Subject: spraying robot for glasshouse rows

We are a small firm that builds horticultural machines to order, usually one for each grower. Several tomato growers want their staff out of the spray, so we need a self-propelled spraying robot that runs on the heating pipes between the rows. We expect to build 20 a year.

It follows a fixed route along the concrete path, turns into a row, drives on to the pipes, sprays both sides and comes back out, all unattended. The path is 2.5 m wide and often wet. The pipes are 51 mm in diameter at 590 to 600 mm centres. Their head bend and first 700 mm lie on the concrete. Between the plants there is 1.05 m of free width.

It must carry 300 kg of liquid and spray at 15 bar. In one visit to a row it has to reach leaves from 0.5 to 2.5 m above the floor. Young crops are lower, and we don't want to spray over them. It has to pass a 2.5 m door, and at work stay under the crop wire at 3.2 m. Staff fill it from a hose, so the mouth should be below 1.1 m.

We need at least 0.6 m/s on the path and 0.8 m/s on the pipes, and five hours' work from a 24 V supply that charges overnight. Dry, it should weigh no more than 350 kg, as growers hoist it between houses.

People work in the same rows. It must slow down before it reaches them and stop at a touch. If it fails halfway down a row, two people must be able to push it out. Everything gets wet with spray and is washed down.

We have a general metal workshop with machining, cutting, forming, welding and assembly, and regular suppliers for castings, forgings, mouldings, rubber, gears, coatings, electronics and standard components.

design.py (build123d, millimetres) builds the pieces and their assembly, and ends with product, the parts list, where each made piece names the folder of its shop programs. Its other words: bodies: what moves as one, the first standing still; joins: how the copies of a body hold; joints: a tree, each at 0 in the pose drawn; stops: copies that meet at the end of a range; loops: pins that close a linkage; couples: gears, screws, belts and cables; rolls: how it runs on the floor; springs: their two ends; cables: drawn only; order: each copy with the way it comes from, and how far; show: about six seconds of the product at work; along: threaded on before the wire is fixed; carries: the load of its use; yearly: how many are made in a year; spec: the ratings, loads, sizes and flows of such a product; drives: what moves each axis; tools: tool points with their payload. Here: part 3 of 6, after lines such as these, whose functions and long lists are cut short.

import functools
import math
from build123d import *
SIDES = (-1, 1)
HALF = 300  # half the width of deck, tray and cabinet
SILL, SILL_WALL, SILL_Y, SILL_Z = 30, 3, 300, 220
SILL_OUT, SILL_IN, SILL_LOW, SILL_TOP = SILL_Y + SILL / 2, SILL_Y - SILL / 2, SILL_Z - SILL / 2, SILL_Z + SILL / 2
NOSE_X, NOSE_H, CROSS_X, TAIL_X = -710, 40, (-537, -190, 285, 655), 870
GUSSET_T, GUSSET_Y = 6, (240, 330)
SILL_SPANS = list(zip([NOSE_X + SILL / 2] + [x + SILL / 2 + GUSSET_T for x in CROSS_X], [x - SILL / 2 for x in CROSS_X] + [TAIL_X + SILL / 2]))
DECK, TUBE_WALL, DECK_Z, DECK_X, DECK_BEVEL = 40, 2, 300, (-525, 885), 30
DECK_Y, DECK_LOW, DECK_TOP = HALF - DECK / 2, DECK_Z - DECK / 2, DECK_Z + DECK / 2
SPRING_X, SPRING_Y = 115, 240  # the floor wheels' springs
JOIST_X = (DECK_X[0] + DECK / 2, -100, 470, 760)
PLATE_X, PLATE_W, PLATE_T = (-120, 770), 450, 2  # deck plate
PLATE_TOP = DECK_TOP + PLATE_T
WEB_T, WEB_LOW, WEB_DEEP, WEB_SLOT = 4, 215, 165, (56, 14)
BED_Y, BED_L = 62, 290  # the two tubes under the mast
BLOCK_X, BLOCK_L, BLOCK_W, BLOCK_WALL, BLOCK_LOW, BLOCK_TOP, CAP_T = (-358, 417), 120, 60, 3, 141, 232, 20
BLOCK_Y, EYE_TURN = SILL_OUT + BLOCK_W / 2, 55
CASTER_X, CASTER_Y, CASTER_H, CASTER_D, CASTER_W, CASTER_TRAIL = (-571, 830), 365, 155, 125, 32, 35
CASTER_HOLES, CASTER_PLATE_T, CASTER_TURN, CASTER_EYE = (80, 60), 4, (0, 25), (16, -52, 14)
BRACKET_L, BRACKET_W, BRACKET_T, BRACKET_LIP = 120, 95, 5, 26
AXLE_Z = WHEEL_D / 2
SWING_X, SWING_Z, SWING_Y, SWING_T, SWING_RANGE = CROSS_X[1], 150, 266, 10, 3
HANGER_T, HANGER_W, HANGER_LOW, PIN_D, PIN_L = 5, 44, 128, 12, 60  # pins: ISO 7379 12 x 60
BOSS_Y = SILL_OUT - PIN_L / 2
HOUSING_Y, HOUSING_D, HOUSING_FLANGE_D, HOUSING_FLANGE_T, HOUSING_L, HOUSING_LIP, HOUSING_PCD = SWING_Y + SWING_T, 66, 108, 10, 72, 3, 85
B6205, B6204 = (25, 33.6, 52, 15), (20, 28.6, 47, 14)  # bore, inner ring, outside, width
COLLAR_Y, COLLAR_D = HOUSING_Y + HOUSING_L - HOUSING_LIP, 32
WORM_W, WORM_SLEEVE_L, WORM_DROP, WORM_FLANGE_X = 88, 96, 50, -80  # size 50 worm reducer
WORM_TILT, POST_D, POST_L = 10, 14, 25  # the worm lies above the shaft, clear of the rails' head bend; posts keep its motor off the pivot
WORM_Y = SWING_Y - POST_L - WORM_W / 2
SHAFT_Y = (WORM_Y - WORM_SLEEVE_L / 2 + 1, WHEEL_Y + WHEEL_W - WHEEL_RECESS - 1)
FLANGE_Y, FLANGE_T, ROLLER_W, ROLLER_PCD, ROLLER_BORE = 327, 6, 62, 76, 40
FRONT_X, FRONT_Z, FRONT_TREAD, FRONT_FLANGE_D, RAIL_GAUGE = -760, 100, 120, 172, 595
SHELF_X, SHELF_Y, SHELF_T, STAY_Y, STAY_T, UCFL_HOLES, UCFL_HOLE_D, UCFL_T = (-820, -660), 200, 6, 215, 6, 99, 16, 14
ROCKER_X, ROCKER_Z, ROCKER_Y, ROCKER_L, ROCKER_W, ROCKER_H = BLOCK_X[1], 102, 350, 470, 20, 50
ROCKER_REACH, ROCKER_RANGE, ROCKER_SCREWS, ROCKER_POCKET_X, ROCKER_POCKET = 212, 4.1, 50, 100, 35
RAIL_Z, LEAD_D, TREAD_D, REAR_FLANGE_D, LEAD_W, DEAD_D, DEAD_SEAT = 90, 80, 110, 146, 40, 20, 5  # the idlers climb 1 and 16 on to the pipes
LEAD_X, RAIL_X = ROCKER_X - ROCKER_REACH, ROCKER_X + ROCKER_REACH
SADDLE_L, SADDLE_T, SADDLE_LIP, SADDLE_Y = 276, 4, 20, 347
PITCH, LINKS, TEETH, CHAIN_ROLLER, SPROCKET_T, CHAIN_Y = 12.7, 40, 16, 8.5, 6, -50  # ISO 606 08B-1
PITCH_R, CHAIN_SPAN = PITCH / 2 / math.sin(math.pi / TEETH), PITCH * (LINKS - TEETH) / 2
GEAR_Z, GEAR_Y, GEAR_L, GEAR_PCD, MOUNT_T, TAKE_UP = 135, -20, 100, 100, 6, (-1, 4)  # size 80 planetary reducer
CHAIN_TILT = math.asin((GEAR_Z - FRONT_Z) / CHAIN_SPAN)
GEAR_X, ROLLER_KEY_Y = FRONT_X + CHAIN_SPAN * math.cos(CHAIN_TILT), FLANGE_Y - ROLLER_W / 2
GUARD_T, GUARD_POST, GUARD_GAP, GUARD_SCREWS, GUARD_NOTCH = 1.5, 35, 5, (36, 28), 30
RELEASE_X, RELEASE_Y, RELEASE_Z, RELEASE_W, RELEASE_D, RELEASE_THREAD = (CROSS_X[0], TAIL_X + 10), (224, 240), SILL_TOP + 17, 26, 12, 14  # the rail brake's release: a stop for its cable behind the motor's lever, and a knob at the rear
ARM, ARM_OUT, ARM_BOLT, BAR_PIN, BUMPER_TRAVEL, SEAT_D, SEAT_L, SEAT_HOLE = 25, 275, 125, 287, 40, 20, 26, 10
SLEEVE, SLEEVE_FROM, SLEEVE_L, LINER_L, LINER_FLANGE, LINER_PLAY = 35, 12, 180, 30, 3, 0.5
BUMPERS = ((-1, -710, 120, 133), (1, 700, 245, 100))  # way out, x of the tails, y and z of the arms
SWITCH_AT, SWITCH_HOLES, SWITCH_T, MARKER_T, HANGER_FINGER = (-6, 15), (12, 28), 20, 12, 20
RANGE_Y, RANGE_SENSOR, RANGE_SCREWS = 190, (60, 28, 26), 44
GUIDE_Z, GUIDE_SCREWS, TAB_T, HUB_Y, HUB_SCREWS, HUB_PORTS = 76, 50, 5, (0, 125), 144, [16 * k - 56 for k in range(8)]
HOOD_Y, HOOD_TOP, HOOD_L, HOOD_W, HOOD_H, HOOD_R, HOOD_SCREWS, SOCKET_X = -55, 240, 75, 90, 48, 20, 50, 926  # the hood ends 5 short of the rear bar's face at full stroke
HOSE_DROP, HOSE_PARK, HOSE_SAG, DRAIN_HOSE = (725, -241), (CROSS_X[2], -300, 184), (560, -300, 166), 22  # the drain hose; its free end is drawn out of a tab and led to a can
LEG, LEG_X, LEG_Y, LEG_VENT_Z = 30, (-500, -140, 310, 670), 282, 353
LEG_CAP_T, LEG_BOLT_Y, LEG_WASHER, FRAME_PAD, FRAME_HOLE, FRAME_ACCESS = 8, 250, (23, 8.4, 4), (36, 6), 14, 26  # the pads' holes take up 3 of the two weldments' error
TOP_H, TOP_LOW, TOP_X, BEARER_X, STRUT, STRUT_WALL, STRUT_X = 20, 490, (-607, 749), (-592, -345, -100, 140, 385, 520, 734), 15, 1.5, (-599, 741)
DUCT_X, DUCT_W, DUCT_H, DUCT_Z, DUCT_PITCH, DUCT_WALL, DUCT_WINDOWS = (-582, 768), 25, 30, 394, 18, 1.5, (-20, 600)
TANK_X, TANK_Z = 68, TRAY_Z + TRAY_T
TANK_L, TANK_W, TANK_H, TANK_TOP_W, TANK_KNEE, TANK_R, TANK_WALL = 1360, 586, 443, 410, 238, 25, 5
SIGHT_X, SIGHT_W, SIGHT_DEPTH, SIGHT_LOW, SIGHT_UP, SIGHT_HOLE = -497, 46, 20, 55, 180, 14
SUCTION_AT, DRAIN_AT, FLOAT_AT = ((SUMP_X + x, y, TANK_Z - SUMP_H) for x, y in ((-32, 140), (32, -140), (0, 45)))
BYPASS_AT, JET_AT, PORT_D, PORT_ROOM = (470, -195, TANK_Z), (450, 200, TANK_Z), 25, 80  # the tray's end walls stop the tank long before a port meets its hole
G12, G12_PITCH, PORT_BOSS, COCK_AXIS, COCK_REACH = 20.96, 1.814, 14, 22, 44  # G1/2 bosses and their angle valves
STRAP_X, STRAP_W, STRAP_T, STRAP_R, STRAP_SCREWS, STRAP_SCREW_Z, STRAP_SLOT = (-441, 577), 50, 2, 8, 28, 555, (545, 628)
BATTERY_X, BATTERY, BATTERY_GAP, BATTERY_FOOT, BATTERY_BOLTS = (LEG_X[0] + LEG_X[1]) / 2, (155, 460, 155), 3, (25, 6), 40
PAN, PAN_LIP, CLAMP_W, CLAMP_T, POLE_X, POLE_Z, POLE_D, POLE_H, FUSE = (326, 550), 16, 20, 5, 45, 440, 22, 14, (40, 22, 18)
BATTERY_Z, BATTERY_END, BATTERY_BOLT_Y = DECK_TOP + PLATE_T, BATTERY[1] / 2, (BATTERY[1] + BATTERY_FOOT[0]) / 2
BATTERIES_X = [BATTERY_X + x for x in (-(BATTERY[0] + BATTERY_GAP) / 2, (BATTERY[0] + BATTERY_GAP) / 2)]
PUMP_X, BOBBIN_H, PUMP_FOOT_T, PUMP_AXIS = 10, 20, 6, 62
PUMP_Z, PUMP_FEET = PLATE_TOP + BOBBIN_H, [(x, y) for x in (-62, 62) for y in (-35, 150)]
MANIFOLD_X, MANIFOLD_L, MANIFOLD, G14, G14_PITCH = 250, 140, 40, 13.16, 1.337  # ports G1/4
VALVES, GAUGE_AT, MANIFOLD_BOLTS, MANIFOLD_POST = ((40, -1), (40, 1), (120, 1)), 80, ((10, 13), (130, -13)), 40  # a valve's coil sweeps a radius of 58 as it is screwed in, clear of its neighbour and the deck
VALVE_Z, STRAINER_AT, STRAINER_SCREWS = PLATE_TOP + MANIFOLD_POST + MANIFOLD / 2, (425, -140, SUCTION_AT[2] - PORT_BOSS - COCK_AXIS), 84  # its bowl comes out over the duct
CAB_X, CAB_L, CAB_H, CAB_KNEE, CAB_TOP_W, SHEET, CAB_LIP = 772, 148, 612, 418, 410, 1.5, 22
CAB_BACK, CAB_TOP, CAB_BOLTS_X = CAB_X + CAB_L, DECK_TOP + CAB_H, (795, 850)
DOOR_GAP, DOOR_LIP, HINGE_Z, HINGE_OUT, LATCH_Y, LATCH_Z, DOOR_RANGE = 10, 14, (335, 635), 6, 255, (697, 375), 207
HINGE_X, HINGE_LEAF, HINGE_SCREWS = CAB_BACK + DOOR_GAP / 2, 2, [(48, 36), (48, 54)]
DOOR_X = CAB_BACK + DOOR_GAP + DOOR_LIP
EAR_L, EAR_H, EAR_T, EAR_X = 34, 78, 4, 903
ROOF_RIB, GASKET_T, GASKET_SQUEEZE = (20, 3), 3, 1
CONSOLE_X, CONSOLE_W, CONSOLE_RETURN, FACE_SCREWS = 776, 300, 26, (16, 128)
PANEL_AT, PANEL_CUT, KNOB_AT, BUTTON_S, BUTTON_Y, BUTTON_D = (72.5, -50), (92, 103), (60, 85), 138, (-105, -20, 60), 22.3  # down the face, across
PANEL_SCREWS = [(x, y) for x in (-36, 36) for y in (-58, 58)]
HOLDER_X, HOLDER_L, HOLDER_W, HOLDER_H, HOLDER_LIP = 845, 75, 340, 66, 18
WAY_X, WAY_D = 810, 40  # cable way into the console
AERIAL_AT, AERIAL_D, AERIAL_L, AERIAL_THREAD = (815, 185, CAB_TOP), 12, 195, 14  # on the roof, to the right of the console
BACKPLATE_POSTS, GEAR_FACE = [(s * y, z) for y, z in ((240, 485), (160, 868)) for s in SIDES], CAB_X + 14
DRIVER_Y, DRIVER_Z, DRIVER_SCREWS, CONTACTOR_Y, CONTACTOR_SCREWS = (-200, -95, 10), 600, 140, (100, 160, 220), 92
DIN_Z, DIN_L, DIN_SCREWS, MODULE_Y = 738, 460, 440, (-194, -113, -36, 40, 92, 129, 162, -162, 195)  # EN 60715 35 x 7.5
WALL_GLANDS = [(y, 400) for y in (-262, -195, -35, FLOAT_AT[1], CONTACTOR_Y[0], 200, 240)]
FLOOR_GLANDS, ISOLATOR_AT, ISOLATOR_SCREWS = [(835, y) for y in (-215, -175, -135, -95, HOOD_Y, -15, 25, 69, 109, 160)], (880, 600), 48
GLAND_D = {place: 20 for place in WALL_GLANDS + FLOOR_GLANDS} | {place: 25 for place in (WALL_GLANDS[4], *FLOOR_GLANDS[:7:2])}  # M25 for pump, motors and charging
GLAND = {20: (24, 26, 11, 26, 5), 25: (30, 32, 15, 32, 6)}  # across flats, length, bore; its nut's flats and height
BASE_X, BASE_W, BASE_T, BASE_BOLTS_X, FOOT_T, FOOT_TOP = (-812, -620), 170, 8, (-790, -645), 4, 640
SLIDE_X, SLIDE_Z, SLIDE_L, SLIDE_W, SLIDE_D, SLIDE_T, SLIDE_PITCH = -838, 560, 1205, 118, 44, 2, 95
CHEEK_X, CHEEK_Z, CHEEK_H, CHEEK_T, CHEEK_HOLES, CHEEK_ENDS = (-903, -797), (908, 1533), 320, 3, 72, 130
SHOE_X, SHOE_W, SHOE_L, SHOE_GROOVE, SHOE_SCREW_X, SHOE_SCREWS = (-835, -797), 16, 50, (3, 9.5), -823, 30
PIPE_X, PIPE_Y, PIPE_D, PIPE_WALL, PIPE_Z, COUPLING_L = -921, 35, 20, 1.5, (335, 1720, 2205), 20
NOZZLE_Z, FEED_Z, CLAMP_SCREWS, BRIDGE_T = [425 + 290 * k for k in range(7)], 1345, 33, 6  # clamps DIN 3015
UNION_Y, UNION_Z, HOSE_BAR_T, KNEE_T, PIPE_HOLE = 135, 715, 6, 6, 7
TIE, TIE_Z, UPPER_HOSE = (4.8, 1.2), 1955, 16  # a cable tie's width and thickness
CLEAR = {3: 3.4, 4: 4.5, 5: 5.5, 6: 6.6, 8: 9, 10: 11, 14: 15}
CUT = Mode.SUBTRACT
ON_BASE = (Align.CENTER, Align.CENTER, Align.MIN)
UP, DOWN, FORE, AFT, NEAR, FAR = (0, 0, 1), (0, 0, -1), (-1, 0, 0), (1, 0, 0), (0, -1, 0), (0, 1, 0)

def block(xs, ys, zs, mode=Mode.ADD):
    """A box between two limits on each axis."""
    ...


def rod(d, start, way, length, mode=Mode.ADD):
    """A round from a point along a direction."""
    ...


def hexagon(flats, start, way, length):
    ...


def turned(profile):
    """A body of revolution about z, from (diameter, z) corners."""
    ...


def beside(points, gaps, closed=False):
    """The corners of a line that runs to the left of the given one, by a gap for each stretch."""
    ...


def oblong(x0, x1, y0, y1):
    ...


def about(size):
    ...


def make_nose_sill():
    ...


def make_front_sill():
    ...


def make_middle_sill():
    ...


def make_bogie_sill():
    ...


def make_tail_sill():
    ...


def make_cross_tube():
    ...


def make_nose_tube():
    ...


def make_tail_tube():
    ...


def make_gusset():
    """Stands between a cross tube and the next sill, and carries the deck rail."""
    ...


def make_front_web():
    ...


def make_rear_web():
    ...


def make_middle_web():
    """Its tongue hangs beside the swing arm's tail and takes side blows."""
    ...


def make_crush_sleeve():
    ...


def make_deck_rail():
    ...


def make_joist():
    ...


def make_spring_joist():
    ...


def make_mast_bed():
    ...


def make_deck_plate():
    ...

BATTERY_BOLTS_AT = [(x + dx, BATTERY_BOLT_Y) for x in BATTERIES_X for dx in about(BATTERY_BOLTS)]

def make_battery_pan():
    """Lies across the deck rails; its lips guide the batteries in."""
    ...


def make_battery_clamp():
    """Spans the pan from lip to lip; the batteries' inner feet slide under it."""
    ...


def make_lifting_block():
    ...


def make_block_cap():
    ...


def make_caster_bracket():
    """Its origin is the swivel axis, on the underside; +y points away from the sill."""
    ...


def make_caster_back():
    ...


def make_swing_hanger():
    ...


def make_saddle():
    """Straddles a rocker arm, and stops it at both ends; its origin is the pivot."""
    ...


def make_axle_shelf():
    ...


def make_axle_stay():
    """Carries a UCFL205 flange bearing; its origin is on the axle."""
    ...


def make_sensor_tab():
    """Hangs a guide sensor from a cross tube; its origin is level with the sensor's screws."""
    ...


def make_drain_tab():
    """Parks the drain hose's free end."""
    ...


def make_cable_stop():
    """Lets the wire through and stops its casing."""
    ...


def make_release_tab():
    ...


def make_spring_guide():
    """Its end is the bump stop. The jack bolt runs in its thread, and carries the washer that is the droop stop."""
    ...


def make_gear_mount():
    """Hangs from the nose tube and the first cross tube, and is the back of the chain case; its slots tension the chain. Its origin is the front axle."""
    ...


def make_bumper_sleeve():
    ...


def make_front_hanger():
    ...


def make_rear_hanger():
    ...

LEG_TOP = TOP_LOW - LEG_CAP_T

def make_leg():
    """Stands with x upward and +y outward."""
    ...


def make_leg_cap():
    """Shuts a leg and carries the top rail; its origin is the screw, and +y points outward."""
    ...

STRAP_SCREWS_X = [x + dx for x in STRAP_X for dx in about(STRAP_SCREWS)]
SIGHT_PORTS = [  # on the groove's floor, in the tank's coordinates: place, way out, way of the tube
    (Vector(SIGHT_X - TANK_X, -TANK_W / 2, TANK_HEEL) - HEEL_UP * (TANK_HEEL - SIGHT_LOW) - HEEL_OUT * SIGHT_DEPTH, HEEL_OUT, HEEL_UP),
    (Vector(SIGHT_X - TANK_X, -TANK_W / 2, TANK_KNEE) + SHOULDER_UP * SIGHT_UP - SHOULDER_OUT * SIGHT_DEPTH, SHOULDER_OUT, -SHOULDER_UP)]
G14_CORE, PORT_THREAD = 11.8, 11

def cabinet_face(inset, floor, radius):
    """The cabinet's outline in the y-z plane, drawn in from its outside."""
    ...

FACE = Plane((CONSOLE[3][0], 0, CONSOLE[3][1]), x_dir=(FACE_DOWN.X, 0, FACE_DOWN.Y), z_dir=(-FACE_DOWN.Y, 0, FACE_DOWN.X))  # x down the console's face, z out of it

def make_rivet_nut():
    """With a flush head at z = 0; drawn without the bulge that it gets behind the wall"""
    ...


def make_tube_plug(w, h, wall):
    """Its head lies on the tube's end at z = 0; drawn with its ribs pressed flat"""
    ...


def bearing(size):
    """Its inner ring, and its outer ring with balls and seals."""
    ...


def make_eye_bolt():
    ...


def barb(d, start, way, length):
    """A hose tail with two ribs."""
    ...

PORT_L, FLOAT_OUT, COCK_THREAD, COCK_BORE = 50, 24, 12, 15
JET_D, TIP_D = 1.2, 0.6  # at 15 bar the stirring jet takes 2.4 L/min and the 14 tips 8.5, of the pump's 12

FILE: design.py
def spin_flange():
    turned([(0, -TANK_WALL), (PORT_D, -TANK_WALL), (PORT_D, 0), (44, 0), (44, 5), (0, 5)])


def make_tank_port():
    with BuildPart() as port:
        spin_flange()
        rod(34, (0, 0, 0), UP, PORT_BOSS)
        rod(G12, (0, 0, 0), UP, PORT_BOSS, CUT)
        Hole(COCK_BORE / 2)
    return port.part


def make_return_port():
    with BuildPart() as port:
        spin_flange()
        barb(9, (0, 0, 5), UP, PORT_L - 5)
        Hole(3)
    return port.part


def make_stirring_jet():
    """Metal from the hose to the orifice, so the tank's boss sees no pump pressure."""
    with BuildPart() as jet:
        hexagon(24, (0, 0, 0), UP, 8)
        rod(G12, (0, 0, 0), DOWN, COCK_THREAD)
        barb(9, (0, 0, 8), UP, TAIL_L - 8)
        rod(6, (0, 0, 3 - COCK_THREAD), UP, TAIL_L + COCK_THREAD, CUT)
        Hole(JET_D / 2)
    return jet.part


def make_float_switch():
    with BuildPart() as switch:
        turned([(0, -70), (10, -70), (10, -62), (23, -62), (23, -34), (10, -34), (10, -TANK_WALL), (PORT_D, -TANK_WALL), (PORT_D, 0), (44, 0), (44, 5), (16, 5), (16, FLOAT_OUT), (0, FLOAT_OUT)])
    return switch.part


SIGHT_OUT, SIGHT_TAIL, SIGHT_SPIGOT, SIGHT_NUT_AT, SIGHT_THREAD = 12, 36, 10, 18, 12


def make_sight_grommet():
    """As the elbow's spigot squeezes it in its hole"""
    with BuildPart() as grommet:
        turned([(SIGHT_SPIGOT, 2), (22, 2), (22, 0), (SIGHT_HOLE, 0), (SIGHT_HOLE, -TANK_WALL), (SIGHT_HOLE + 2, -TANK_WALL), (SIGHT_HOLE - 1, -TANK_WALL - 3), (SIGHT_SPIGOT, -TANK_WALL - 3)])
    return grommet.part


def make_sight_elbow():
    """It is pushed straight into its grommet."""
    with BuildPart() as elbow:
        turned([(0, -TANK_WALL - 7), (SIGHT_SPIGOT - 1, -TANK_WALL - 7), (SIGHT_SPIGOT + 1, -TANK_WALL - 3), (SIGHT_SPIGOT, -TANK_WALL - 3), (SIGHT_SPIGOT, 2), (20, 2), (20, 2 * SIGHT_OUT - 3), (0, 2 * SIGHT_OUT - 3)])
        rod(17, (0, 0, SIGHT_OUT), AFT, SIGHT_NUT_AT)
        rod(14, (0, 0, SIGHT_OUT), AFT, SIGHT_NUT_AT + SIGHT_THREAD)
        rod(6, (0, 0, SIGHT_OUT + 4), DOWN, 30, CUT)
        rod(5, (0, 0, SIGHT_OUT), AFT, SIGHT_TAIL, CUT)
    return elbow.part


def make_sight_nut():
    with BuildPart() as nut:
        hexagon(17, (0, 0, 0), UP, SIGHT_TAIL - SIGHT_NUT_AT)
        rod(14, (0, 0, 0), UP, SIGHT_THREAD, CUT)
        Hole(6)
    return nut.part


COCK_PLUG, COCK_SEAT = 22, (8, 38)


def tank_valve(tail):
    """An angle valve with its hose tail on +x."""
    with BuildPart() as valve:
        hexagon(27, (0, 0, 0), UP, COCK_SEAT[0])
        rod(30, (0, 0, COCK_SEAT[0]), UP, COCK_SEAT[1] - COCK_SEAT[0] + 6)
        rod(G12, (0, 0, 0), DOWN, COCK_THREAD)
        barb(tail, (0, 0, COCK_AXIS), AFT, COCK_REACH)
        rod(tail - 3, (0, 0, COCK_AXIS), AFT, COCK_REACH, CUT)
        rod(COCK_BORE, (0, 0, COCK_AXIS), DOWN, COCK_AXIS + COCK_THREAD, CUT)
        rod(COCK_PLUG + 0.06, (0, 0, COCK_SEAT[0] - 0.03), UP, COCK_SEAT[1] - COCK_SEAT[0] + 0.06, CUT)
        Hole(4.03)
    return valve.part


def make_tank_handle():
    """With its plug; open when its wings lie along the hose tail."""
    with BuildPart() as handle:
        rod(COCK_PLUG, (0, 0, COCK_SEAT[0]), UP, COCK_SEAT[1] - COCK_SEAT[0])
        rod(8, (0, 0, COCK_SEAT[1]), UP, 10)
        block(about(52), about(10), (COCK_SEAT[1] + 8, COCK_SEAT[1] + 20))
        rod(COCK_BORE, (0, 0, COCK_SEAT[0]), UP, COCK_AXIS, CUT)
        rod(COCK_BORE - 1, (0, 0, COCK_AXIS), AFT, COCK_PLUG, CUT)
    return handle.part


CASE_SCREWS, COVER_BOLTS = ([(x, PUMP_AXIS + z) for x in xs for z in about(high)] for xs, high in (((-56, 56), 56), ((-50, 6), 32)))
HEAD_SCREWS = [(y, z) for y in (-74, -140) for z in (34, 82)]


def make_pump_motor():
    with BuildPart() as motor:
        with BuildSketch():
            Polygon(*oblong(-75, 75, -50, 165), align=None)
            with Locations(*PUMP_FEET):
                Circle(CLEAR[6] / 2, mode=CUT)
        extrude(amount=PUMP_FOOT_T)
        block(about(50), (-40, 140), (0, 20))
        rod(110, (0, -55, PUMP_AXIS), FAR, 195)
        rod(100, (0, 140, PUMP_AXIS), FAR, 30)
        block((40, 75), (40, 100), (PUMP_AXIS - 22, PUMP_AXIS + 22))  # terminal box
        block(about(128), (-55, -47), (PUMP_AXIS - 38, PUMP_AXIS + 38))
        for x, z in CASE_SCREWS:
            rod(CLEAR[6], (x, -55, z), FAR, 8, CUT)
    return motor.part


PUMP_THREADS = [*[(6, (x, -55, z), NEAR) for x, z in CASE_SCREWS], *[(6, (x, -180, z), FAR) for x, z in COVER_BOLTS], *[(8, (105, y, z), FORE) for y, z in HEAD_SCREWS]]


def make_pump_case():
    with BuildPart() as case:
        with BuildSketch(Plane.XZ.offset(55)) as side:
            Polygon((-72, 18), (105, 26), (105, 92), (30, 104), (-72, 104), align=None)
            fillet(side.vertices().group_by(Axis.X)[0], 22)
        extrude(amount=125)
        rod(22, (-20, -120, 104), UP, 12)  # oil filler
        for x in (50, 68, 86):
            block((x, x + 6), (-183, -180), (32, 88))
        for d, start, way in PUMP_THREADS:
            rod(d, start, way, 20, CUT)
    return case.part


def make_pump_cover():
    with BuildPart() as cover:
        with BuildSketch(Plane.XZ.offset(180)):
            with Locations((-22, PUMP_AXIS)):
                RectangleRounded(76, 50, 8)
        extrude(amount=5)
        rod(30, (-22, -185, PUMP_AXIS), NEAR, 4)
        for x, z in COVER_BOLTS:
            rod(CLEAR[6], (x, -180, z), NEAR, 5, CUT)
    return cover.part


PUMP_IN, PUMP_OUT, PUMP_BYPASS = (205, -120, 46), (140, -44, 43), (265, -165, 74)  # the tips of the hose tails


def make_pump_head():
    with BuildPart() as head:
        block((105, 168), (-182, -62), (24, 92))
        for y in (-160, -122, -84):
            hexagon(24, (140, y, 92), UP, 12)  # valve plugs
        hexagon(26, (140, -182, 60), NEAR, 8)
        rod(32, (168, *PUMP_BYPASS[1:]), AFT, 66)  # regulator and relief valve
        rod(22, (205, PUMP_BYPASS[1], PUMP_BYPASS[2]), UP, 34)
        rod(34, (205, PUMP_BYPASS[1], PUMP_BYPASS[2] + 34), UP, 10)
        for tip, way, d, length in ((PUMP_IN, AFT, 14, 37), (PUMP_OUT, FAR, 9, 18), (PUMP_BYPASS, AFT, 9, 31)):
            barb(d, Vector(tip) - Vector(way) * length, way, length)
            rod(d - 3, tip, -Vector(way), length + 10, CUT)
        for y, z in HEAD_SCREWS:
            rod(CLEAR[8], (105, y, z), AFT, 63, CUT)
    return head.part


def make_pump_bobbin():
    with BuildPart() as bobbin:
        rod(25, (0, 0, 0), UP, BOBBIN_H)
        rod(6, (0, 0, 0), DOWN, 12)
        rod(6, (0, 0, BOBBIN_H), DOWN, 8, CUT)
    return bobbin.part


STRAINER_L, BOWL_Y, BOWL_THREAD = 160, -36, (38, 12)


def make_strainer():
    """Its bowl screws in from -y."""
    low = PLATE_TOP - STRAINER_AT[2]
    with BuildPart() as strainer:
        rod(30, (-50, 0, 0), AFT, 100)
        rod(48, (0, BOWL_Y, 0), FAR, 24 - BOWL_Y)
        block(about(30), about(16), (low, 0))
        block(about(30), about(STRAINER_SCREWS + 18), (low, low + 5))
        for s in SIDES:
            barb(14, (s * 50, 0, 0), (s, 0, 0), STRAINER_L / 2 - 50)
            rod(CLEAR[6], (0, s * STRAINER_SCREWS / 2, low), UP, 5, CUT)
        rod(11, (-STRAINER_L / 2, 0, 0), AFT, STRAINER_L, CUT)
        rod(32, (0, BOWL_Y, 0), FAR, 18 - BOWL_Y, CUT)
        rod(BOWL_THREAD[0], (0, BOWL_Y, 0), FAR, BOWL_THREAD[1] + 2, CUT)
    return strainer.part


def make_strainer_bowl():
    """The screen in it isn't drawn"""
    d, length = BOWL_THREAD
    with BuildPart() as bowl:
        turned([(32, -length), (d, -length), (d, 0), (42, 0), (42, 60), (36, 66), (0, 66), (0, 60), (32, 60)])
        block(about(36), about(6), (66, 78))  # wing
    return bowl.part


VALVE_L, TAIL_L, UNION_L = 65, 35, 31


def make_solenoid_valve():
    with BuildPart() as valve:
        block(about(28), about(28), (0, 40))
        rod(G14, (0, 0, 0), DOWN, 9)
        barb(9, (0, 0, 40), UP, VALVE_L - 40)
        rod(32, (14, 0, 20), AFT, 42)  # coil
        block((24, 50), about(26), (30, 58))  # plug, EN 175301-803
        Hole(3)
    return valve.part


def make_inlet_tail():
    with BuildPart() as tail:
        hexagon(17, (0, 0, 0), UP, 8)
        rod(G14, (0, 0, 0), DOWN, 9)
        barb(9, (0, 0, 8), UP, TAIL_L - 8)
        Hole(3)
    return tail.part


def make_gauge():
    with BuildPart() as gauge:
        block(about(14), about(14), (0, 24))
        rod(G14, (0, 0, 0), DOWN, 9)
        rod(63, (0, -14, 52), FAR, 28)
        rod(57, (0, -14, 52), FAR, 2, CUT)
    return gauge.part


def make_hose_union():
    with BuildPart() as union:
        hexagon(17, (0, 0, 0), UP, 7)
        rod(G14, (0, 0, 0), DOWN, 9)
        barb(9, (0, 0, 7), UP, UNION_L - 7)
        barb(9, (0, 0, -9), DOWN, UNION_L - 9)
        Hole(3)
    return union.part


def make_clamp_half():
    """z = 0 is its back; the pipe runs along y."""
    high = CHEEK_X[0] - PIPE_X
    with BuildPart() as half:
        Box(50, 30, high - 0.3, align=ON_BASE)
        rod(PIPE_D, (0, -15, high), FAR, 30, CUT)
        with GridLocations(CLAMP_SCREWS, 0, 2, 1):
            Hole(CLEAR[6] / 2)
    return half.part


NOZZLE_THREADS, CAP_THREAD = (((0, -52, 0), NEAR), ((0, -34, -24), DOWN)), 10


def make_nozzle_body():
    """Its hinged clamp, like the hand valve's, is drawn as a closed ring that slides on to the pipe"""
    with BuildPart() as body:
        Cylinder(16, 26)
        rod(22, (0, 0, 0), NEAR, 52)
        for start, way in NOZZLE_THREADS:
            rod(18, start, way, CAP_THREAD)
        rod(22, (0, -34, 0), DOWN, 24)
        Hole(PIPE_D / 2)
        rod(PIPE_HOLE, (0, 0, 0), NEAR, 52 + CAP_THREAD, CUT)
    return body.part


def make_nozzle_cap():
    with BuildPart() as cap:
        rod(28, (0, -52, 0), NEAR, 16)
        rod(16, (0, -68, 0), NEAR, 7)
        block(about(34), (-54, -66), about(6))  # wings
        rod(18, *NOZZLE_THREADS[0], CAP_THREAD, CUT)
        rod(7, (0, -52, 0), NEAR, 18, CUT)
        rod(TIP_D, (0, -52, 0), NEAR, 23, CUT)
    return cap.part


def make_drip_stop():
    with BuildPart() as cap:
        rod(28, *NOZZLE_THREADS[1], 15)
        block(about(26), (-37, -31), (-39, -49))  # wing of its shut-off
        rod(18, *NOZZLE_THREADS[1], CAP_THREAD, CUT)
    return cap.part


RISER, RISER_TOP, ELBOW_LOW, HOSE_BOW = Vector(29, -45, 0), 245, -30, 22
INLET_TIP, INLET_FOOT, DRAIN_PLUG = (-55, 0, -10), 25, 24


COCK = RISER + (0, 0, 121)


def side_branch(z):
    """Leads from a pipe's axis out and sideways to the riser."""
    knee = Vector(0, RISER.Y, z)
    rod(20, (0, 0, z), NEAR, 10 - RISER.Y)
    rod(18, knee, AFT, RISER.X)
    return knee


def make_feed_valve():
    with BuildPart() as valve:
        Cylinder(16, 26)
        knee = side_branch(0)
        rod(21, RISER - (0, 0, 12), UP, 197)
        for z in (70, 150):
            hexagon(22, RISER + (0, 0, z), UP, 34)
        rod(19, RISER, UP, RISER_TOP)  # the hose's ferrule
        Hole(PIPE_D / 2, 14)
        rod(7, (0, 0, 0), NEAR, 3 - RISER.Y, CUT)
        rod(6, knee, AFT, RISER.X, CUT)
        rod(7, RISER - (0, 0, 4), UP, RISER_TOP + 4, CUT)
        rod(13.06, COCK + (0, 6.03, 0), NEAR, 12.06, CUT)
        rod(6.06, COCK, NEAR, 15, CUT)
    return valve.part


def make_feed_handle():
    with BuildPart() as handle:
        rod(13, COCK + (0, 6, 0), NEAR, 12)
        rod(6, COCK, NEAR, 15)
        block((COCK.X - 48, COCK.X + 8), (COCK.Y - 14, COCK.Y - 18), (COCK.Z - 9, COCK.Z + 9))
        rod(7, COCK - (0, 0, 10), UP, 20, CUT)
    return handle.part


def make_top_elbow():
    with BuildPart() as elbow:
        rod(30, (0, 0, -15), UP, 42)
        knee = side_branch(14)
        rod(21, RISER + (0, 0, 26), DOWN, 26 - ELBOW_LOW)
        rod(PIPE_D, (0, 0, 0), DOWN, 15, CUT)
        rod(12, (0, 0, 0), UP, 20, CUT)
        rod(7, (0, 0, 14), NEAR, 3 - RISER.Y, CUT)
        rod(6, knee, AFT, RISER.X, CUT)
        rod(7, RISER + (0, 0, 18), DOWN, 18 - ELBOW_LOW, CUT)
    return elbow.part


def make_pipe_inlet():
    with BuildPart() as inlet:
        hexagon(27, (0, 0, 15), DOWN, 15 + INLET_FOOT)
        rod(18, (0, 0, INLET_TIP[2]), FORE, -INLET_TIP[0])
        rod(PIPE_D, (0, 0, 0), UP, 15, CUT)
        rod(14, (0, 0, 0), DOWN, 18, CUT)
        rod(8, (0, 0, INLET_TIP[2]), FORE, -INLET_TIP[0], CUT)
        rod(G14, (0, 0, -INLET_FOOT), UP, PORT_THREAD, CUT)
    return inlet.part


def make_drain_cock():
    with BuildPart() as cock:
        rod(G14, (0, 0, 0), DOWN, 9)
        hexagon(19, (0, 0, 0), UP, 10)
        turned([(0, 10), (21, 10), (21, 37), (12, 41), (12, 55), (0, 55)])
        Hole(3)
        rod(12.06, (0, 6.03, DRAIN_PLUG), NEAR, 12.06, CUT)
        rod(6.06, (0, 0, DRAIN_PLUG), NEAR, 15, CUT)
    return cock.part


def make_cock_lever():
    """With its plug; shut when it lies across the cock."""
    with BuildPart() as lever:
        rod(12, (0, 6, DRAIN_PLUG), NEAR, 12)
        rod(6, (0, 0, DRAIN_PLUG), NEAR, 17)
        with BuildSketch(Plane.XZ.offset(17)), Locations((17, DRAIN_PLUG)):
            SlotOverall(46, 12)
        extrude(amount=3)
        rod(6, (-10, 0, DRAIN_PLUG), AFT, 20, CUT)
    return lever.part

def cable_tie(*rounds):
    """Drawn tight round two circles, each a centre and a diameter; its head lies on the first"""
    (a, da), (b, db) = ((Vector(centre), d) for centre, d in rounds)
    way = (b - a).normalized()
    side = [way.rotate(Axis.Z, s * math.degrees(math.acos((da - db) / 2 / (b - a).length))) for s in SIDES]
    with BuildPart() as tie:
        for grown, mode in ((TIE[1], Mode.ADD), (0, CUT)):
            ra, rb = da / 2 + grown, db / 2 + grown
            with BuildSketch():
                with BuildLine():
                    ThreePointArc(a + side[0] * ra, a - way * ra, a + side[1] * ra)
                    ThreePointArc(b + side[0] * rb, b + way * rb, b + side[1] * rb)
                    for out in side:
                        Line(a + out * ra, b + out * rb)
                make_face()
            extrude(amount=TIE[0], dir=UP, mode=mode)
        with Locations(Plane(a - way * (da / 2 + TIE[1] / 2) + (0, 0, TIE[0] / 2), x_dir=UP, z_dir=-way)):
            Box(TIE[0], 7, 5, align=ON_BASE)
    return tie.part


def make_hose_tie():
    """Keeps the upper hose by its pipe."""
    return cable_tie(((0, 0), PIPE_D), (RISER + (0, -HOSE_BOW), UPPER_HOSE))


# ---------------------------------------------------------------- bought: electrics and cabinet hardware. What is screwed to a plate has its back at z = 0


def housed(size, holes=(), d=4):
    """A plain case with screw holes through it."""
    with BuildPart() as case:
        with BuildSketch():
            RectangleRounded(*size[:2], 2)
            for hole in holes:
                with Locations(hole):
                    Circle(CLEAR[d] / 2, mode=CUT)
        extrude(amount=size[2])
    return case.part


def make_flat_sensor(thick):
    """Looks toward -y; the origin is the middle of its two screws."""
    return housed((26, 40, thick), [(0, y) for y in about(SWITCH_HOLES[1] - SWITCH_HOLES[0])])


def make_range_sensor():
    with BuildPart() as sensor:
        add(housed(RANGE_SENSOR, [(x, 0) for x in about(RANGE_SCREWS)]))
        for x in about(17):
            rod(15, (x, 0, RANGE_SENSOR[2]), DOWN, 2, CUT)  # a transducer for each channel
    return sensor.part


def make_guide_sensor():
    return housed((170, 40, 30), [(x, 0) for x in about(GUIDE_SCREWS)], 5)


HUB_H = 32


def make_sensor_hub():
    with BuildPart() as hub:
        add(housed((HUB_SCREWS + 16, 28, 16), [(x, 0) for x in about(HUB_SCREWS)]))
        for x in HUB_PORTS:
            rod(13, (x, 0, 16), UP, HUB_H - 16)  # M12 sockets
    return hub.part


RAIL_SENSOR_Z = (52, 114)  # 8 above the pipe once the bogie is up; its nuts set the gap


def make_rail_sensor():
    with BuildPart() as sensor:
        turned([(0, 0), (18, 0), (18, 50), (12, 50), (12, RAIL_SENSOR_Z[1] - RAIL_SENSOR_Z[0]), (0, RAIL_SENSOR_Z[1] - RAIL_SENSOR_Z[0])])
    return sensor.part


def make_charge_socket():
    """Hangs from z = 0."""
    with BuildPart() as socket:
        block(about(52), about(76), (0, -70))
        block(about(60), about(86), (-70, -94))
        for y in about(HOOD_SCREWS):
            rod(5, (0, y, 0), DOWN, 10, CUT)
    return socket.part


def make_socket_cap():
    with BuildPart() as cap:
        rod(20, (0, -38, -59), NEAR, 16)
    return cap.part


def make_duct(start, end):
    """Its back is on y = 0."""
    first, last = (round((x - LEG_X[0]) / DUCT_PITCH) for x in (start + 16, end - 16))
    with BuildPart() as duct:
        block((start, end), (-DUCT_W, 0), about(DUCT_H))
        block((start, end), (DUCT_WALL - DUCT_W, -DUCT_WALL), about(DUCT_H - 2 * DUCT_WALL), CUT)
        with Locations(*[(LEG_X[0] + DUCT_PITCH * k, -DUCT_W) for k in range(first, last + 1)]):
            Box(8, 4 * DUCT_WALL, 15, mode=CUT)
        with Locations(*[(x, 0) for x in DUCT_WINDOWS]):  # windows in the back for the cables
            Box(80, 4 * DUCT_WALL, DUCT_H - 2 * DUCT_WALL, mode=CUT)
        for x in LEG_X:
            rod(CLEAR[4], (x, 0, 0), NEAR, DUCT_WALL, CUT)
    return duct.part


def make_main_fuse():
    return housed(FUSE, [(0, 0)], 8)


BATTERY_POLES = [(x, BATTERY_END, POLE_Z - BATTERY_Z) for x in about(2 * POLE_X)]


def make_battery():
    """With both poles on its +y end, and a foot at each end."""
    with BuildPart() as battery:
        add(housed(BATTERY))
        block(about(BATTERY[0] - 30), about(BATTERY[1] + 2 * BATTERY_FOOT[0]), (0, BATTERY_FOOT[1]))
        with Locations((0, BATTERY_BOLT_Y)), GridLocations(BATTERY_BOLTS, 0, 2, 1):
            Hole(CLEAR[6] / 2 + 0.7)
        block(about(50), (BATTERY_END - 20, BATTERY_END), (50, 75), CUT)  # grip
        for pole in BATTERY_POLES:
            rod(POLE_D, pole, FAR, POLE_H)
            rod(8, pole, FAR, POLE_H, CUT)
    return battery.part


LUG_OUT, SPOUT_L, BOOT_GRIP = 8, 24, 0.97


def spout(start):
    """The way of a 25 mm2 lead out of a boot, toward +x."""
    rod(14, Vector(start) + (2, 0, 0), AFT, SPOUT_L - POLE_D / 2 - 2)
    rod(10, Vector(start) - (4, 0, 0), AFT, SPOUT_L, CUT)


def make_pole_boot():
    """Stretches over the pole; z = 0 is the battery's end."""
    bore = round(BOOT_GRIP * POLE_D, 1)
    with BuildPart() as boot:
        turned([(bore, 0), (POLE_D + 8, 0), (POLE_D + 8, POLE_H + 10), (0, POLE_H + 10), (0, POLE_H + 7), (bore, POLE_H + 7)])
        spout((POLE_D / 2, 0, LUG_OUT))
    return boot.part


def make_fuse_boot():
    """Covers the plus pole, the fuse and its bolt."""
    with BuildPart() as boot:
        add(housed((FUSE[0] + 6, FUSE[1] + 6, POLE_H + FUSE[2] + 10)))
        add(housed((*(round(BOOT_GRIP * size, 1) for size in FUSE[:2]), POLE_H + FUSE[2] + 7)), mode=CUT)
        spout((FUSE[0] / 2, 0, POLE_H + FUSE[2] / 2))
    return boot.part


def make_gland(d):
    flats, length, bore = GLAND[d][:3]
    with BuildPart() as gland:
        turned([(0, -8), (d, -8), (d, 0), (flats - 2, 0), (flats - 2, length - 6), (flats - 8, length), (0, length)])
        hexagon(flats, (0, 0, 0), UP, 4)
        hexagon(flats, (0, 0, 9), UP, length - 17)
        Hole(bore / 2)
    return gland.part


def make_grommet():
    with BuildPart() as grommet:
        turned([(WAY_D - 8, -SHEET - 2), (WAY_D + 4, -SHEET - 2), (WAY_D + 4, -SHEET), (WAY_D, -SHEET), (WAY_D, 0), (WAY_D + 4, 0), (WAY_D + 4, 2), (WAY_D - 8, 2)])
    return grommet.part


DRIVER, CONTACTOR, LUG_T = (100, 124, 62), (50, 76, 62), 3


def footed(size, screws):
    """A case on a base with a lug above and below."""
    with BuildPart() as unit:
        add(housed((size[0], screws + 12, LUG_T), [(0, y) for y in about(screws)]))
        add(housed(size))
    return unit.part


def make_motor_driver():
    with BuildPart() as driver:
        add(footed(DRIVER, DRIVER_SCREWS))
        with Locations((0, 12, DRIVER[2])), GridLocations(10, 0, 9, 1):  # cooling fins
            Box(6, 100, 20, mode=CUT)
    return driver.part


def make_contactor():
    return footed(CONTACTOR, CONTACTOR_SCREWS)


def make_din_rail():
    with BuildPart() as rail:
        with BuildSketch(Plane.YZ):
            Polygon(*beside(hat := [(-17.5, 6.5), (-13.5, 6.5), (-13.5, 0), (13.5, 0), (13.5, 6.5), (17.5, 6.5)], [1] * 5), *hat[::-1], align=None)
        extrude(amount=DIN_L / 2, both=True)
        with GridLocations(DIN_SCREWS, 0, 2, 1):
            Hole(CLEAR[4] / 2)
    return rail.part


MODULE_H, MODULE_STEP, MODULES = 90, 22, ((36, 80), (68, 105), (80, 66), (66, 76), (32, 100), (35, 70), (24, 80), (22, 100), (36, 80))  # width and depth of each


def din_module(width, depth):
    with BuildPart() as module:
        block(about(width), about(MODULE_H), (3, depth - MODULE_STEP))
        block(about(width), about(46), (3, depth))
        block(about(width), about(35), (6.5, 7.5), CUT)
        block(about(width), about(34), (0, 6.5), CUT)  # the hooks reach 0.5 behind the rail's lips
        for s in SIDES:
            block(about(width), (s * 19, s * 20.5), (0, 24), CUT)
            block(about(width), (s * 16, s * 17.5), (7.5, 24), CUT)
    return module.part


def make_isolator():
    """z = 0 is the inside of the wall."""
    with BuildPart() as switch:
        block(about(60), about(60), (0, -48))
        rod(30, (0, 0, 0), UP, 10)
        block(about(28), about(9), (10, 26))
        for x in about(ISOLATOR_SCREWS):
            rod(4, (x, 0, 0), DOWN, 9, CUT)
    return switch.part


PANEL_DEPTH, BUTTON_DEPTH, PANEL_BEZEL = 32, 38, (101, 128, 9)


def make_touch_panel():
    with BuildPart() as panel:
        add(housed(PANEL_BEZEL))
        block(about(PANEL_CUT[0] - 1), about(PANEL_CUT[1] - 1), (0, -PANEL_DEPTH))
        block(about(70), about(100), (8, 9), CUT)
        for x, y in PANEL_SCREWS:
            rod(4, (x, y, 0), UP, 7.5, CUT)
    return panel.part


def button(head):
    with BuildPart() as unit:
        turned([(0, -BUTTON_DEPTH), (20, -BUTTON_DEPTH), (20, -12), (22, -12), (22, 0), (29, 0), *head, (0, head[-1][1])])
    return unit.part


def make_stop_button():
    return button([(29, 10), (20, 10), (20, 16), (40, 18), (40, 25), (28, 31)])


def make_key_switch():
    return button([(29, 12), (22, 14), (22, 24)])


def make_start_button():
    return button([(29, 9), (24, 10), (22, 12)])


def make_speed_knob():
    return button([(29, 6), (34, 7), (32, 30), (26, 34)])


def make_remote():
    with BuildPart() as remote:
        add(housed((56, 230, 48)))
        rod(24, (-6, -76, 48), UP, 30)
        rod(26, (8, 60, 48), UP, 20)
    return remote.part


def make_remote_aerial():
    with BuildPart() as aerial:
        rod(13, (-18, -102, 48), UP, 82)
    return aerial.part


def make_aerial():
    with BuildPart() as aerial:
        rod(AERIAL_D, (0, 0, 0), DOWN, AERIAL_THREAD)
        turned([(0, 0), (20, 0), (20, 12), (12, 30), (7, 45), (5, AERIAL_L - 8), (7, AERIAL_L - 6), (6, AERIAL_L), (0, AERIAL_L)])
    return aerial.part


def make_door_seal():
    """A solid foot of 12 and a foam bulb of 15; drawn as the shut door squeezes it, with 30% off the bulb"""
    with BuildPart() as seal:
        for inset, mode in ((10, Mode.ADD), (CAB_LIP - 2, CUT)):
            extrude(cabinet_face(inset, inset, 8), DOOR_GAP + DOOR_LIP - SHEET, dir=AFT, mode=mode)
    return seal.part


def make_hinge_pin():
    with BuildPart() as half:
        rod(10, (0, 0, 0), UP, 30)
        rod(6, (0, 0, 30), UP, 20)
        block((-12, 0), (3, HINGE_OUT), (0, 29))
    return half.part


def make_hinge_eye():
    """Its leaf is cranked round the door's lip."""
    face = DOOR_X - HINGE_X
    with BuildPart() as half:
        rod(10, (0, 0, 30), UP, 30)
        block((0, face + HINGE_LEAF), (HINGE_OUT - HINGE_LEAF, HINGE_OUT), (30, 60))
        block((face, face + HINGE_LEAF), (HINGE_OUT, HINGE_SCREWS[0][0] + 8), (30, 60))
        rod(6.2, (0, 0, 30), UP, 22, CUT)
        for y, z in HINGE_SCREWS:
            rod(CLEAR[4], (face, y, z), AFT, HINGE_LEAF, CUT)
    return half.part


LATCH_REACH = DOOR_X - CAB_BACK + SHEET


def make_latch_body():
    with BuildPart() as body:
        turned([(10.1, -18), (19, -18), (19, 0), (27, 0), (25, 4), (10.1, 4)])
    return body.part


def make_latch_key():
    with BuildPart() as key:
        turned([(0, -LATCH_REACH), (14, -LATCH_REACH), (14, -18.05), (10, -18.05), (10, 4.05), (16, 4.05), (16, 8), (0, 8)])
        block(about(26), about(4), (8, 20))
        block(about(7), about(7), (-LATCH_REACH, -LATCH_REACH - 3))
        rod(4, (0, 0, -LATCH_REACH - 3), UP, 8, CUT)
    return key.part


def make_latch_cam():
    with BuildPart() as cam:
        with BuildSketch():
            with Locations((10, 0)):
                SlotOverall(38, 18)
            Rectangle(7, 7, mode=CUT)
        extrude(amount=3)
    return cam.part


# ---------------------------------------------------------------- places


def at(origin, z_dir=UP, x_dir=None):
    return Plane(origin, x_dir=x_dir, z_dir=z_dir).location


def outward(s, x, y, z):
    """On side s, with z pointing outward and x up."""
    return at((x, s * y, z), (0, s, 0), UP)


def inward(s, x, y, z):
    return at((x, s * y, z), (0, -s, 0), UP)


def facing(s):
    """Turns a piece so that its +y points outward on side s."""
    return Rot(0, 0, 90 - 90 * s)


ACROSS, STANDING = Rot(0, 0, 90), Rot(0, -90, 0)  # for tubes, which are made along x
REDUCER = Pos(0, 0, AXLE_Z) * Rot(0, -WORM_TILT, 0)
WHEEL_MOTORS = [REDUCER * at((WORM_FLANGE_X, s * WORM_Y, WORM_DROP), AFT, (0, -s, 0)) for s in SIDES]
ROCKER_POCKETS = [Vector(ROCKER_X - ROCKER_POCKET_X, s * (ROCKER_Y + ROCKER_W / 2), ROCKER_Z + ROCKER_H / 2 - ROCKER_POCKET) for s in SIDES]
CHAIN_WAY = Vector(math.cos(CHAIN_TILT), 0, math.sin(CHAIN_TILT))  # from the front axle to the reducer
RAIL_MOTOR, CHAIN = at((GEAR_X, GEAR_Y + GEAR_L, GEAR_Z), NEAR, CHAIN_WAY), at((GEAR_X, CHAIN_Y, GEAR_Z), FAR, -CHAIN_WAY)
GEAR_SPROCKET, AXLE_SPROCKET = (CHAIN * Pos(k * CHAIN_SPAN, 0) * Rot(0, 0, 90 + 360 / TEETH) for k in (0, 1))
FRONT_AXLE = AXLE_SPROCKET * Pos(0, 0, -CHAIN_Y)
RELEASE = at((RELEASE_X[1] + TAB_T / 2, RELEASE_Y[1], RELEASE_Z), AFT)
GUARDS = [CHAIN * Pos(CHAIN_SPAN / 2, 0, GEAR_Y - MOUNT_T - GUARD_POST - GUARD_T - CHAIN_Y) * Rot(0, 0, turn) for turn in (0, 180)]
CASTERS = [Pos(x, s * CASTER_Y, CASTER_H) for s in SIDES for x in CASTER_X]
FORKS = [Pos(x, s * CASTER_Y, CASTER_H) * Rot(0, 0, 180 * k - s * CASTER_TURN[k]) for s in SIDES for k, x in enumerate(CASTER_X)]
CASTER_BOLTS = [(x, y) for x in about(CASTER_HOLES[0]) for y in about(CASTER_HOLES[1])]
ARMS = [(Pos(x, s * y, z) * Rot(0, 0, 90 - 90 * way), s * way) for way, x, y, z in BUMPERS for s in SIDES]  # each arm's tail, and which of its own sides is outboard
FRONT_BAR, REAR_BAR = (Pos(x + way * ARM_OUT, 0, z) for way, x, _, z in BUMPERS)
SWITCHES = [arm * at((SWITCH_AT[0], -s * SLEEVE / 2, SWITCH_AT[1] + sum(SWITCH_HOLES) / 2), (0, s, 0), (-s, 0, 0)) for arm, s in ARMS]
MARKER_SENSORS = [at((EAR_X, s * (HALF - EAR_T), DECK_TOP - EAR_H + sum(SWITCH_HOLES) / 2), (0, -s, 0), (s, 0, 0)) for s in SIDES]
TABS = [(x + way * (SILL + TAB_T) / 2, way) for x, way in ((CROSS_X[0], 1), (TAIL_X, -1))]
GUIDE_SENSORS = [at((x + way * TAB_T / 2, 0, GUIDE_Z), (way, 0, 0), FAR) for x, way in TABS]
HUBS = [at((NOSE_X + SILL / 2, HUB_Y[0], SILL_LOW + NOSE_H / 2), AFT, FAR), at((TAIL_X - SILL / 2, HUB_Y[1], SILL_Z), FORE, FAR)]
RANGE_SENSORS = [at((x, s * RANGE_Y, z), way, FAR) for x, z, way in ((NOSE_X - SILL / 2, SILL_LOW + NOSE_H / 2, FORE), (TAIL_X + SILL / 2, SILL_Z, AFT)) for s in SIDES]
POLES = [at(Vector(x, 0, BATTERY_Z) + pole, FAR, way) for x, ways in zip(BATTERIES_X, ((DOWN, AFT), (FORE, AFT))) for pole, way in zip(BATTERY_POLES, ways)]  # minus, the link's two, plus; x is the lead's way
BOSSES = [at(place, DOWN, way) for place, way in ((SUCTION_AT, NEAR), (DRAIN_AT, Vector(HOSE_DROP) - DRAIN_AT[:2]), (JET_AT, AFT))]
SUCTION, DRAIN, JET = (boss * Pos(0, 0, PORT_BOSS) for boss in BOSSES)
TANK, PUMP, CABINET = Pos(TANK_X, 0, TANK_Z), Pos(PUMP_X, 0, PUMP_Z), Pos(CAB_X, 0, DECK_TOP)
VALVE_PLACES = [outward(s, MANIFOLD_X + x, MANIFOLD / 2, VALVE_Z) for x, s in VALVES]
CONSOLE_FOOT = Pos(CONSOLE_X, 0, CAB_TOP)
FACE_SEAT = CONSOLE_FOOT * FACE.location
FACE_BACK = FACE_SEAT * Pos(0, 0, GASKET_T - GASKET_SQUEEZE)
FACE_FRONT = FACE_BACK * Pos(0, 0, SHEET)
BUTTONS_AT = [*[(BUTTON_S, y) for y in BUTTON_Y], KNOB_AT]
GLANDS = {d: [at((CAB_X, y, z), FORE) for y, z in WALL_GLANDS if GLAND_D[y, z] == d] + [at((x, y, DECK_TOP), DOWN) for x, y in FLOOR_GLANDS if GLAND_D[x, y] == d] for d in GLAND}
ISOLATOR = outward(1, ISOLATOR_AT[0], HALF - SHEET, ISOLATOR_AT[1])
LATCHES = [at((DOOR_X, LATCH_Y, z), AFT, FAR) for z in LATCH_Z]
PIPES = [Pos(PIPE_X, s * PIPE_Y) * facing(-s) for s in SIDES]
DRAIN_COCKS = [at((PIPE_X, s * PIPE_Y, PIPE_Z[0] - INLET_FOOT), DOWN, FORE) for s in SIDES]
NOZZLES = [pipe * Pos(0, 0, z) for pipe in PIPES for z in NOZZLE_Z]
BRIDGE_Z = [z + dz for z in CHEEK_Z for dz in about(2 * CHEEK_ENDS)]


def on_backplate(y, z, out=0):
    return at((GEAR_FACE + out, y, z), AFT, FAR)


if __name__ == "__main__":
    cross_tube, gusset, deck_rail, joist, mast_bed = make_cross_tube(), make_gusset(), make_deck_rail(), make_joist(), make_mast_bed()
    sills = [make_nose_sill(), make_front_sill(), make_middle_sill(), make_bogie_sill(), make_tail_sill()]
    webs = {1: make_front_web(), 2: make_middle_web(), 3: make_rear_web()}
    sill_pair = lambda k: [Pos(sum(SILL_SPANS[k]) / 2, s * SILL_Y, SILL_Z) * sills[k] for s in SIDES]
    web_pair = lambda k: [Pos(sum(SILL_SPANS[k]) / 2, s * (SILL_IN - WEB_T / 2), DECK_LOW) * webs[k] for s in SIDES]
    copies = lambda piece, places: [place * piece for place in places]
    sides = lambda piece, place: [place(s) * piece for s in SIDES]
    inner_6205, outer_6205 = bearing(B6205)
    inner_6204, outer_6204 = bearing(B6204)
    wheel_bearings = [outward(s, 0, y, AXLE_Z) for s in SIDES for y in (HOUSING_Y, COLLAR_Y - B6205[3])]
    lead_bearings, rail_bearings = ([inward(s, x, y, RAIL_Z) for s in SIDES for y in (FLANGE_Y - width + B6204[3], FLANGE_Y)] for x, width in ((LEAD_X, LEAD_W), (RAIL_X, ROLLER_W)))
    housings = [REDUCER * outward(s, 0, HOUSING_Y, 0) for s in SIDES]
    front_ends = [FRONT_AXLE * at((0, 0, s * FLANGE_Y), (0, 0, s), AFT) for s in SIDES]
    hubs = [outward(s, 0, SHAFT_Y[1] + 1, AXLE_Z) for s in SIDES]
    pins = [outward(s, x, y + PIN_L / 2, z) for x, y, z in ((SWING_X, BOSS_Y, SWING_Z), (ROCKER_X, SADDLE_Y, ROCKER_Z)) for s in SIDES]
    bearing_bolts = [outward(s, FRONT_X + x, STAY_Y, FRONT_Z) for s in SIDES for x in about(UCFL_HOLES)]
    strap_screws = [outward(s, x, HALF, STRAP_SCREW_Z) for s in SIDES for x in STRAP_SCREWS_X]
    leg_bolts = [Pos(x, s * LEG_BOLT_Y, TOP_LOW) * facing(s) for s in SIDES for x in LEG_X]
    cabinet_bolts = [Pos(x, s * DECK_Y) for s in SIDES for x in CAB_BOLTS_X]
    mast_bolts = [Pos(x, s * BED_Y) for s in SIDES for x in BASE_BOLTS_X]
    guide_bolts = [Pos(SPRING_X, s * SPRING_Y) for s in SIDES]
    battery_bolts = [Pos(x, y, BATTERY_Z) for x, y in BATTERY_BOLTS_AT]
    bobbins = [Pos(PUMP_X + x, y, PLATE_TOP) for x, y in PUMP_FEET]
    manifold_bolts = [Pos(MANIFOLD_X + x, y, PLATE_TOP) for x, y in MANIFOLD_BOLTS]
    strainer_bolts = [Pos(STRAINER_AT[0], STRAINER_AT[1] + y, PLATE_TOP) for y in about(STRAINER_SCREWS)]
    under = lambda depth: at((0, 0, -depth), DOWN)
    guard_screws = [guard * at((x, GUARD_SCREWS[1] / 2, 0), DOWN) for guard in GUARDS for x in about(GUARD_SCREWS[0])]
    hub_screws = [hub * Pos(x, 0) for hub in HUBS for x in about(HUB_SCREWS)]
    hood_screws = [at((TAIL_X + SILL / 2, HOOD_Y + y, SILL_Z), AFT) for y in about(HOOD_SCREWS)]
    duct_screws = [outward(s, x, LEG_Y + LEG / 2, DUCT_Z) for s, legs in zip(SIDES, (LEG_X, LEG_X[1:])) for x in legs]
    range_screws = [sensor * Pos(x, 0) for sensor in RANGE_SENSORS for x in about(RANGE_SCREWS)]
    bar_pins = [arm * Pos(BAR_PIN, 0) for arm, _ in ARMS]
    sight_ports = [TANK * at(*port) for port in SIGHT_PORTS]
    sensor_screws = [Pos(0, y) for y in about(SWITCH_HOLES[1] - SWITCH_HOLES[0])]
    shoes = [at((sum(SHOE_X) / 2, s * SLIDE_W / 2, z), (0, -s, 0), AFT) for s in SIDES for z in BRIDGE_Z[:2]]
    clamps = [at((CHEEK_X[0], s * PIPE_Y, z), FORE, FAR) for s in SIDES for z in BRIDGE_Z]
    clamp_depth = 2 * (CHEEK_X[0] - PIPE_X)
    remote = Pos(HOLDER_X + HOLDER_L / 2, 0, CAB_TOP + SHEET)
    socket = Pos(SOCKET_X, HOOD_Y, HOOD_TOP - SHEET)

    assembly = Compound(children=[
        # chassis
        *copies(cross_tube, [Pos(x, 0, SILL_Z) * ACROSS for x in CROSS_X]),  # Cross tube
        Pos(NOSE_X, 0, SILL_LOW + NOSE_H / 2) * ACROSS * make_nose_tube(),  # Nose tube-1
        Pos(TAIL_X, 0, SILL_Z) * ACROSS * make_tail_tube(),  # Tail tube-1
        *sill_pair(0),  # Nose sill
        *sill_pair(1),  # Front sill
        *sill_pair(2),  # Middle sill
        *sill_pair(3),  # Bogie sill
        *sill_pair(4),  # Tail sill
        *copies(gusset, [Pos(x + (SILL + GUSSET_T) / 2, s * SILL_Y, SILL_LOW) * facing(s) for s in SIDES for x in CROSS_X]),  # Gusset
        *web_pair(1),  # Front web
        *web_pair(2),  # Middle web
        *web_pair(3),  # Rear web
        *sides(deck_rail, lambda s: Pos(sum(DECK_X) / 2, s * DECK_Y, DECK_Z)),  # Deck rail
        *copies(joist, [Pos(x, 0, DECK_Z) * ACROSS for x in JOIST_X]),  # Joist
        Pos(SPRING_X, 0, DECK_Z) * ACROSS * make_spring_joist(),  # Spring joist-1
        *sides(mast_bed, lambda s: Pos(DECK_X[0] - BED_L / 2, s * BED_Y, DECK_Z)),  # Mast bed
        *copies(make_crush_sleeve(), [bolt * Pos(0, 0, DECK_LOW + TUBE_WALL) for bolt in cabinet_bolts + mast_bolts + guide_bolts]),  # Crush sleeve
        Pos(sum(PLATE_X) / 2, 0, DECK_TOP) * make_deck_plate(),  # Deck plate-1
        *sides(make_spring_guide(), lambda s: at((SPRING_X, s * SPRING_Y, DECK_LOW), DOWN)),  # Spring guide
        Pos(BATTERY_X, 0, DECK_TOP) * make_battery_pan(),  # Battery pan-1
        Pos(BATTERY_X, -BATTERY_END - CLAMP_W / 2 - 1, BATTERY_Z + BATTERY_FOOT[1] + 0.5) * make_battery_clamp(),  # Battery clamp-1
        *copies(make_leg(), [Pos(x, s * LEG_Y, (DECK_TOP + LEG_TOP) / 2) * facing(s) * STANDING for s in SIDES for x in LEG_X]),  # Leg
        *copies(make_leg_cap(), [bolt * Pos(0, 0, -LEG_CAP_T) for bolt in leg_bolts]),  # Leg cap
        *copies(make_lifting_block(), [at((x, s * BLOCK_Y, (BLOCK_LOW + BLOCK_TOP) / 2), FAR, UP) for s in SIDES for x in BLOCK_X]),  # Lifting block
        *copies(make_block_cap(), [Pos(x, s * BLOCK_Y, BLOCK_TOP - CAP_T) for s in SIDES for x in BLOCK_X]),  # Block cap
        *copies(make_eye_bolt(), [Pos(x, s * BLOCK_Y, BLOCK_TOP) * Rot(0, 0, -s * EYE_TURN) for s in SIDES for x in BLOCK_X]),  # Eye bolt
        *sides(make_saddle(), lambda s: Pos(ROCKER_X, s * SADDLE_Y, ROCKER_Z)),  # Saddle
        *copies(make_caster_bracket(), [Pos(x, s * CASTER_Y, CASTER_H) * facing(s) for s in SIDES for x in CASTER_X]),  # Caster bracket
        *copies(make_caster_back(), [Pos(x, s * (SILL_OUT - BRACKET_T / 2), CASTER_H) for s in SIDES for x in CASTER_X]),  # Caster back
        *copies(make_swing_hanger(), [Pos(SWING_X, s * (BOSS_Y + y), SWING_Z) for s in SIDES for y in about(PIN_L - HANGER_T)]),  # Swing hanger
        *sides(make_axle_shelf(), lambda s: Pos(sum(SHELF_X) / 2, s * (SHELF_Y + SILL_OUT) / 2, SILL_LOW - SHELF_T)),  # Axle shelf
        *sides(make_axle_stay(), lambda s: Pos(FRONT_X, s * (STAY_Y + STAY_T / 2), FRONT_Z)),  # Axle stay
        *copies(make_sensor_tab(), [Pos(x, 0, GUIDE_Z) for x, _ in TABS]),  # Sensor tab
        Pos(FRONT_X, GEAR_Y, FRONT_Z) * make_gear_mount(),  # Gear mount-1
        Pos(HOSE_PARK) * make_drain_tab(),  # Drain tab-1
        Pos(RELEASE_X[0], RELEASE_Y[0], SILL_TOP) * make_cable_stop(),  # Cable stop-1
        Pos(RELEASE_X[1], RELEASE_Y[1], SILL_TOP) * make_release_tab(),  # Release tab-1
        *copies(make_front_hanger(), [arm * Pos(0, -s * (SLEEVE + HANGER_T) / 2) for arm, s in ARMS[:2]]),  # Front hanger
        *copies(make_rear_hanger(), [arm * Pos(0, -s * (SLEEVE + HANGER_T) / 2) for arm, s in ARMS[2:]]),  # Rear hanger
        *copies(make_bumper_sleeve(), [arm * Pos(SLEEVE_FROM + SLEEVE_L / 2, 0) for arm, _ in ARMS]),  # Bumper sleeve
        *copies(make_tube_plug(DECK, DECK, TUBE_WALL), [at((x, s * y, DECK_Z), FORE, FAR) for x, y in ((DECK_X[0], DECK_Y), (DECK_X[0] - BED_L, BED_Y)) for s in SIDES]),  # Deck plug
        *sides(make_tube_plug(SILL, SILL, SILL_WALL), lambda s: at((SILL_SPANS[4][1], s * SILL_Y, SILL_Z), AFT, FAR)),  # Sill plug
        *copies(make_rivet_nut(), hub_screws + hood_screws + range_screws + duct_screws),  # Rivet nut
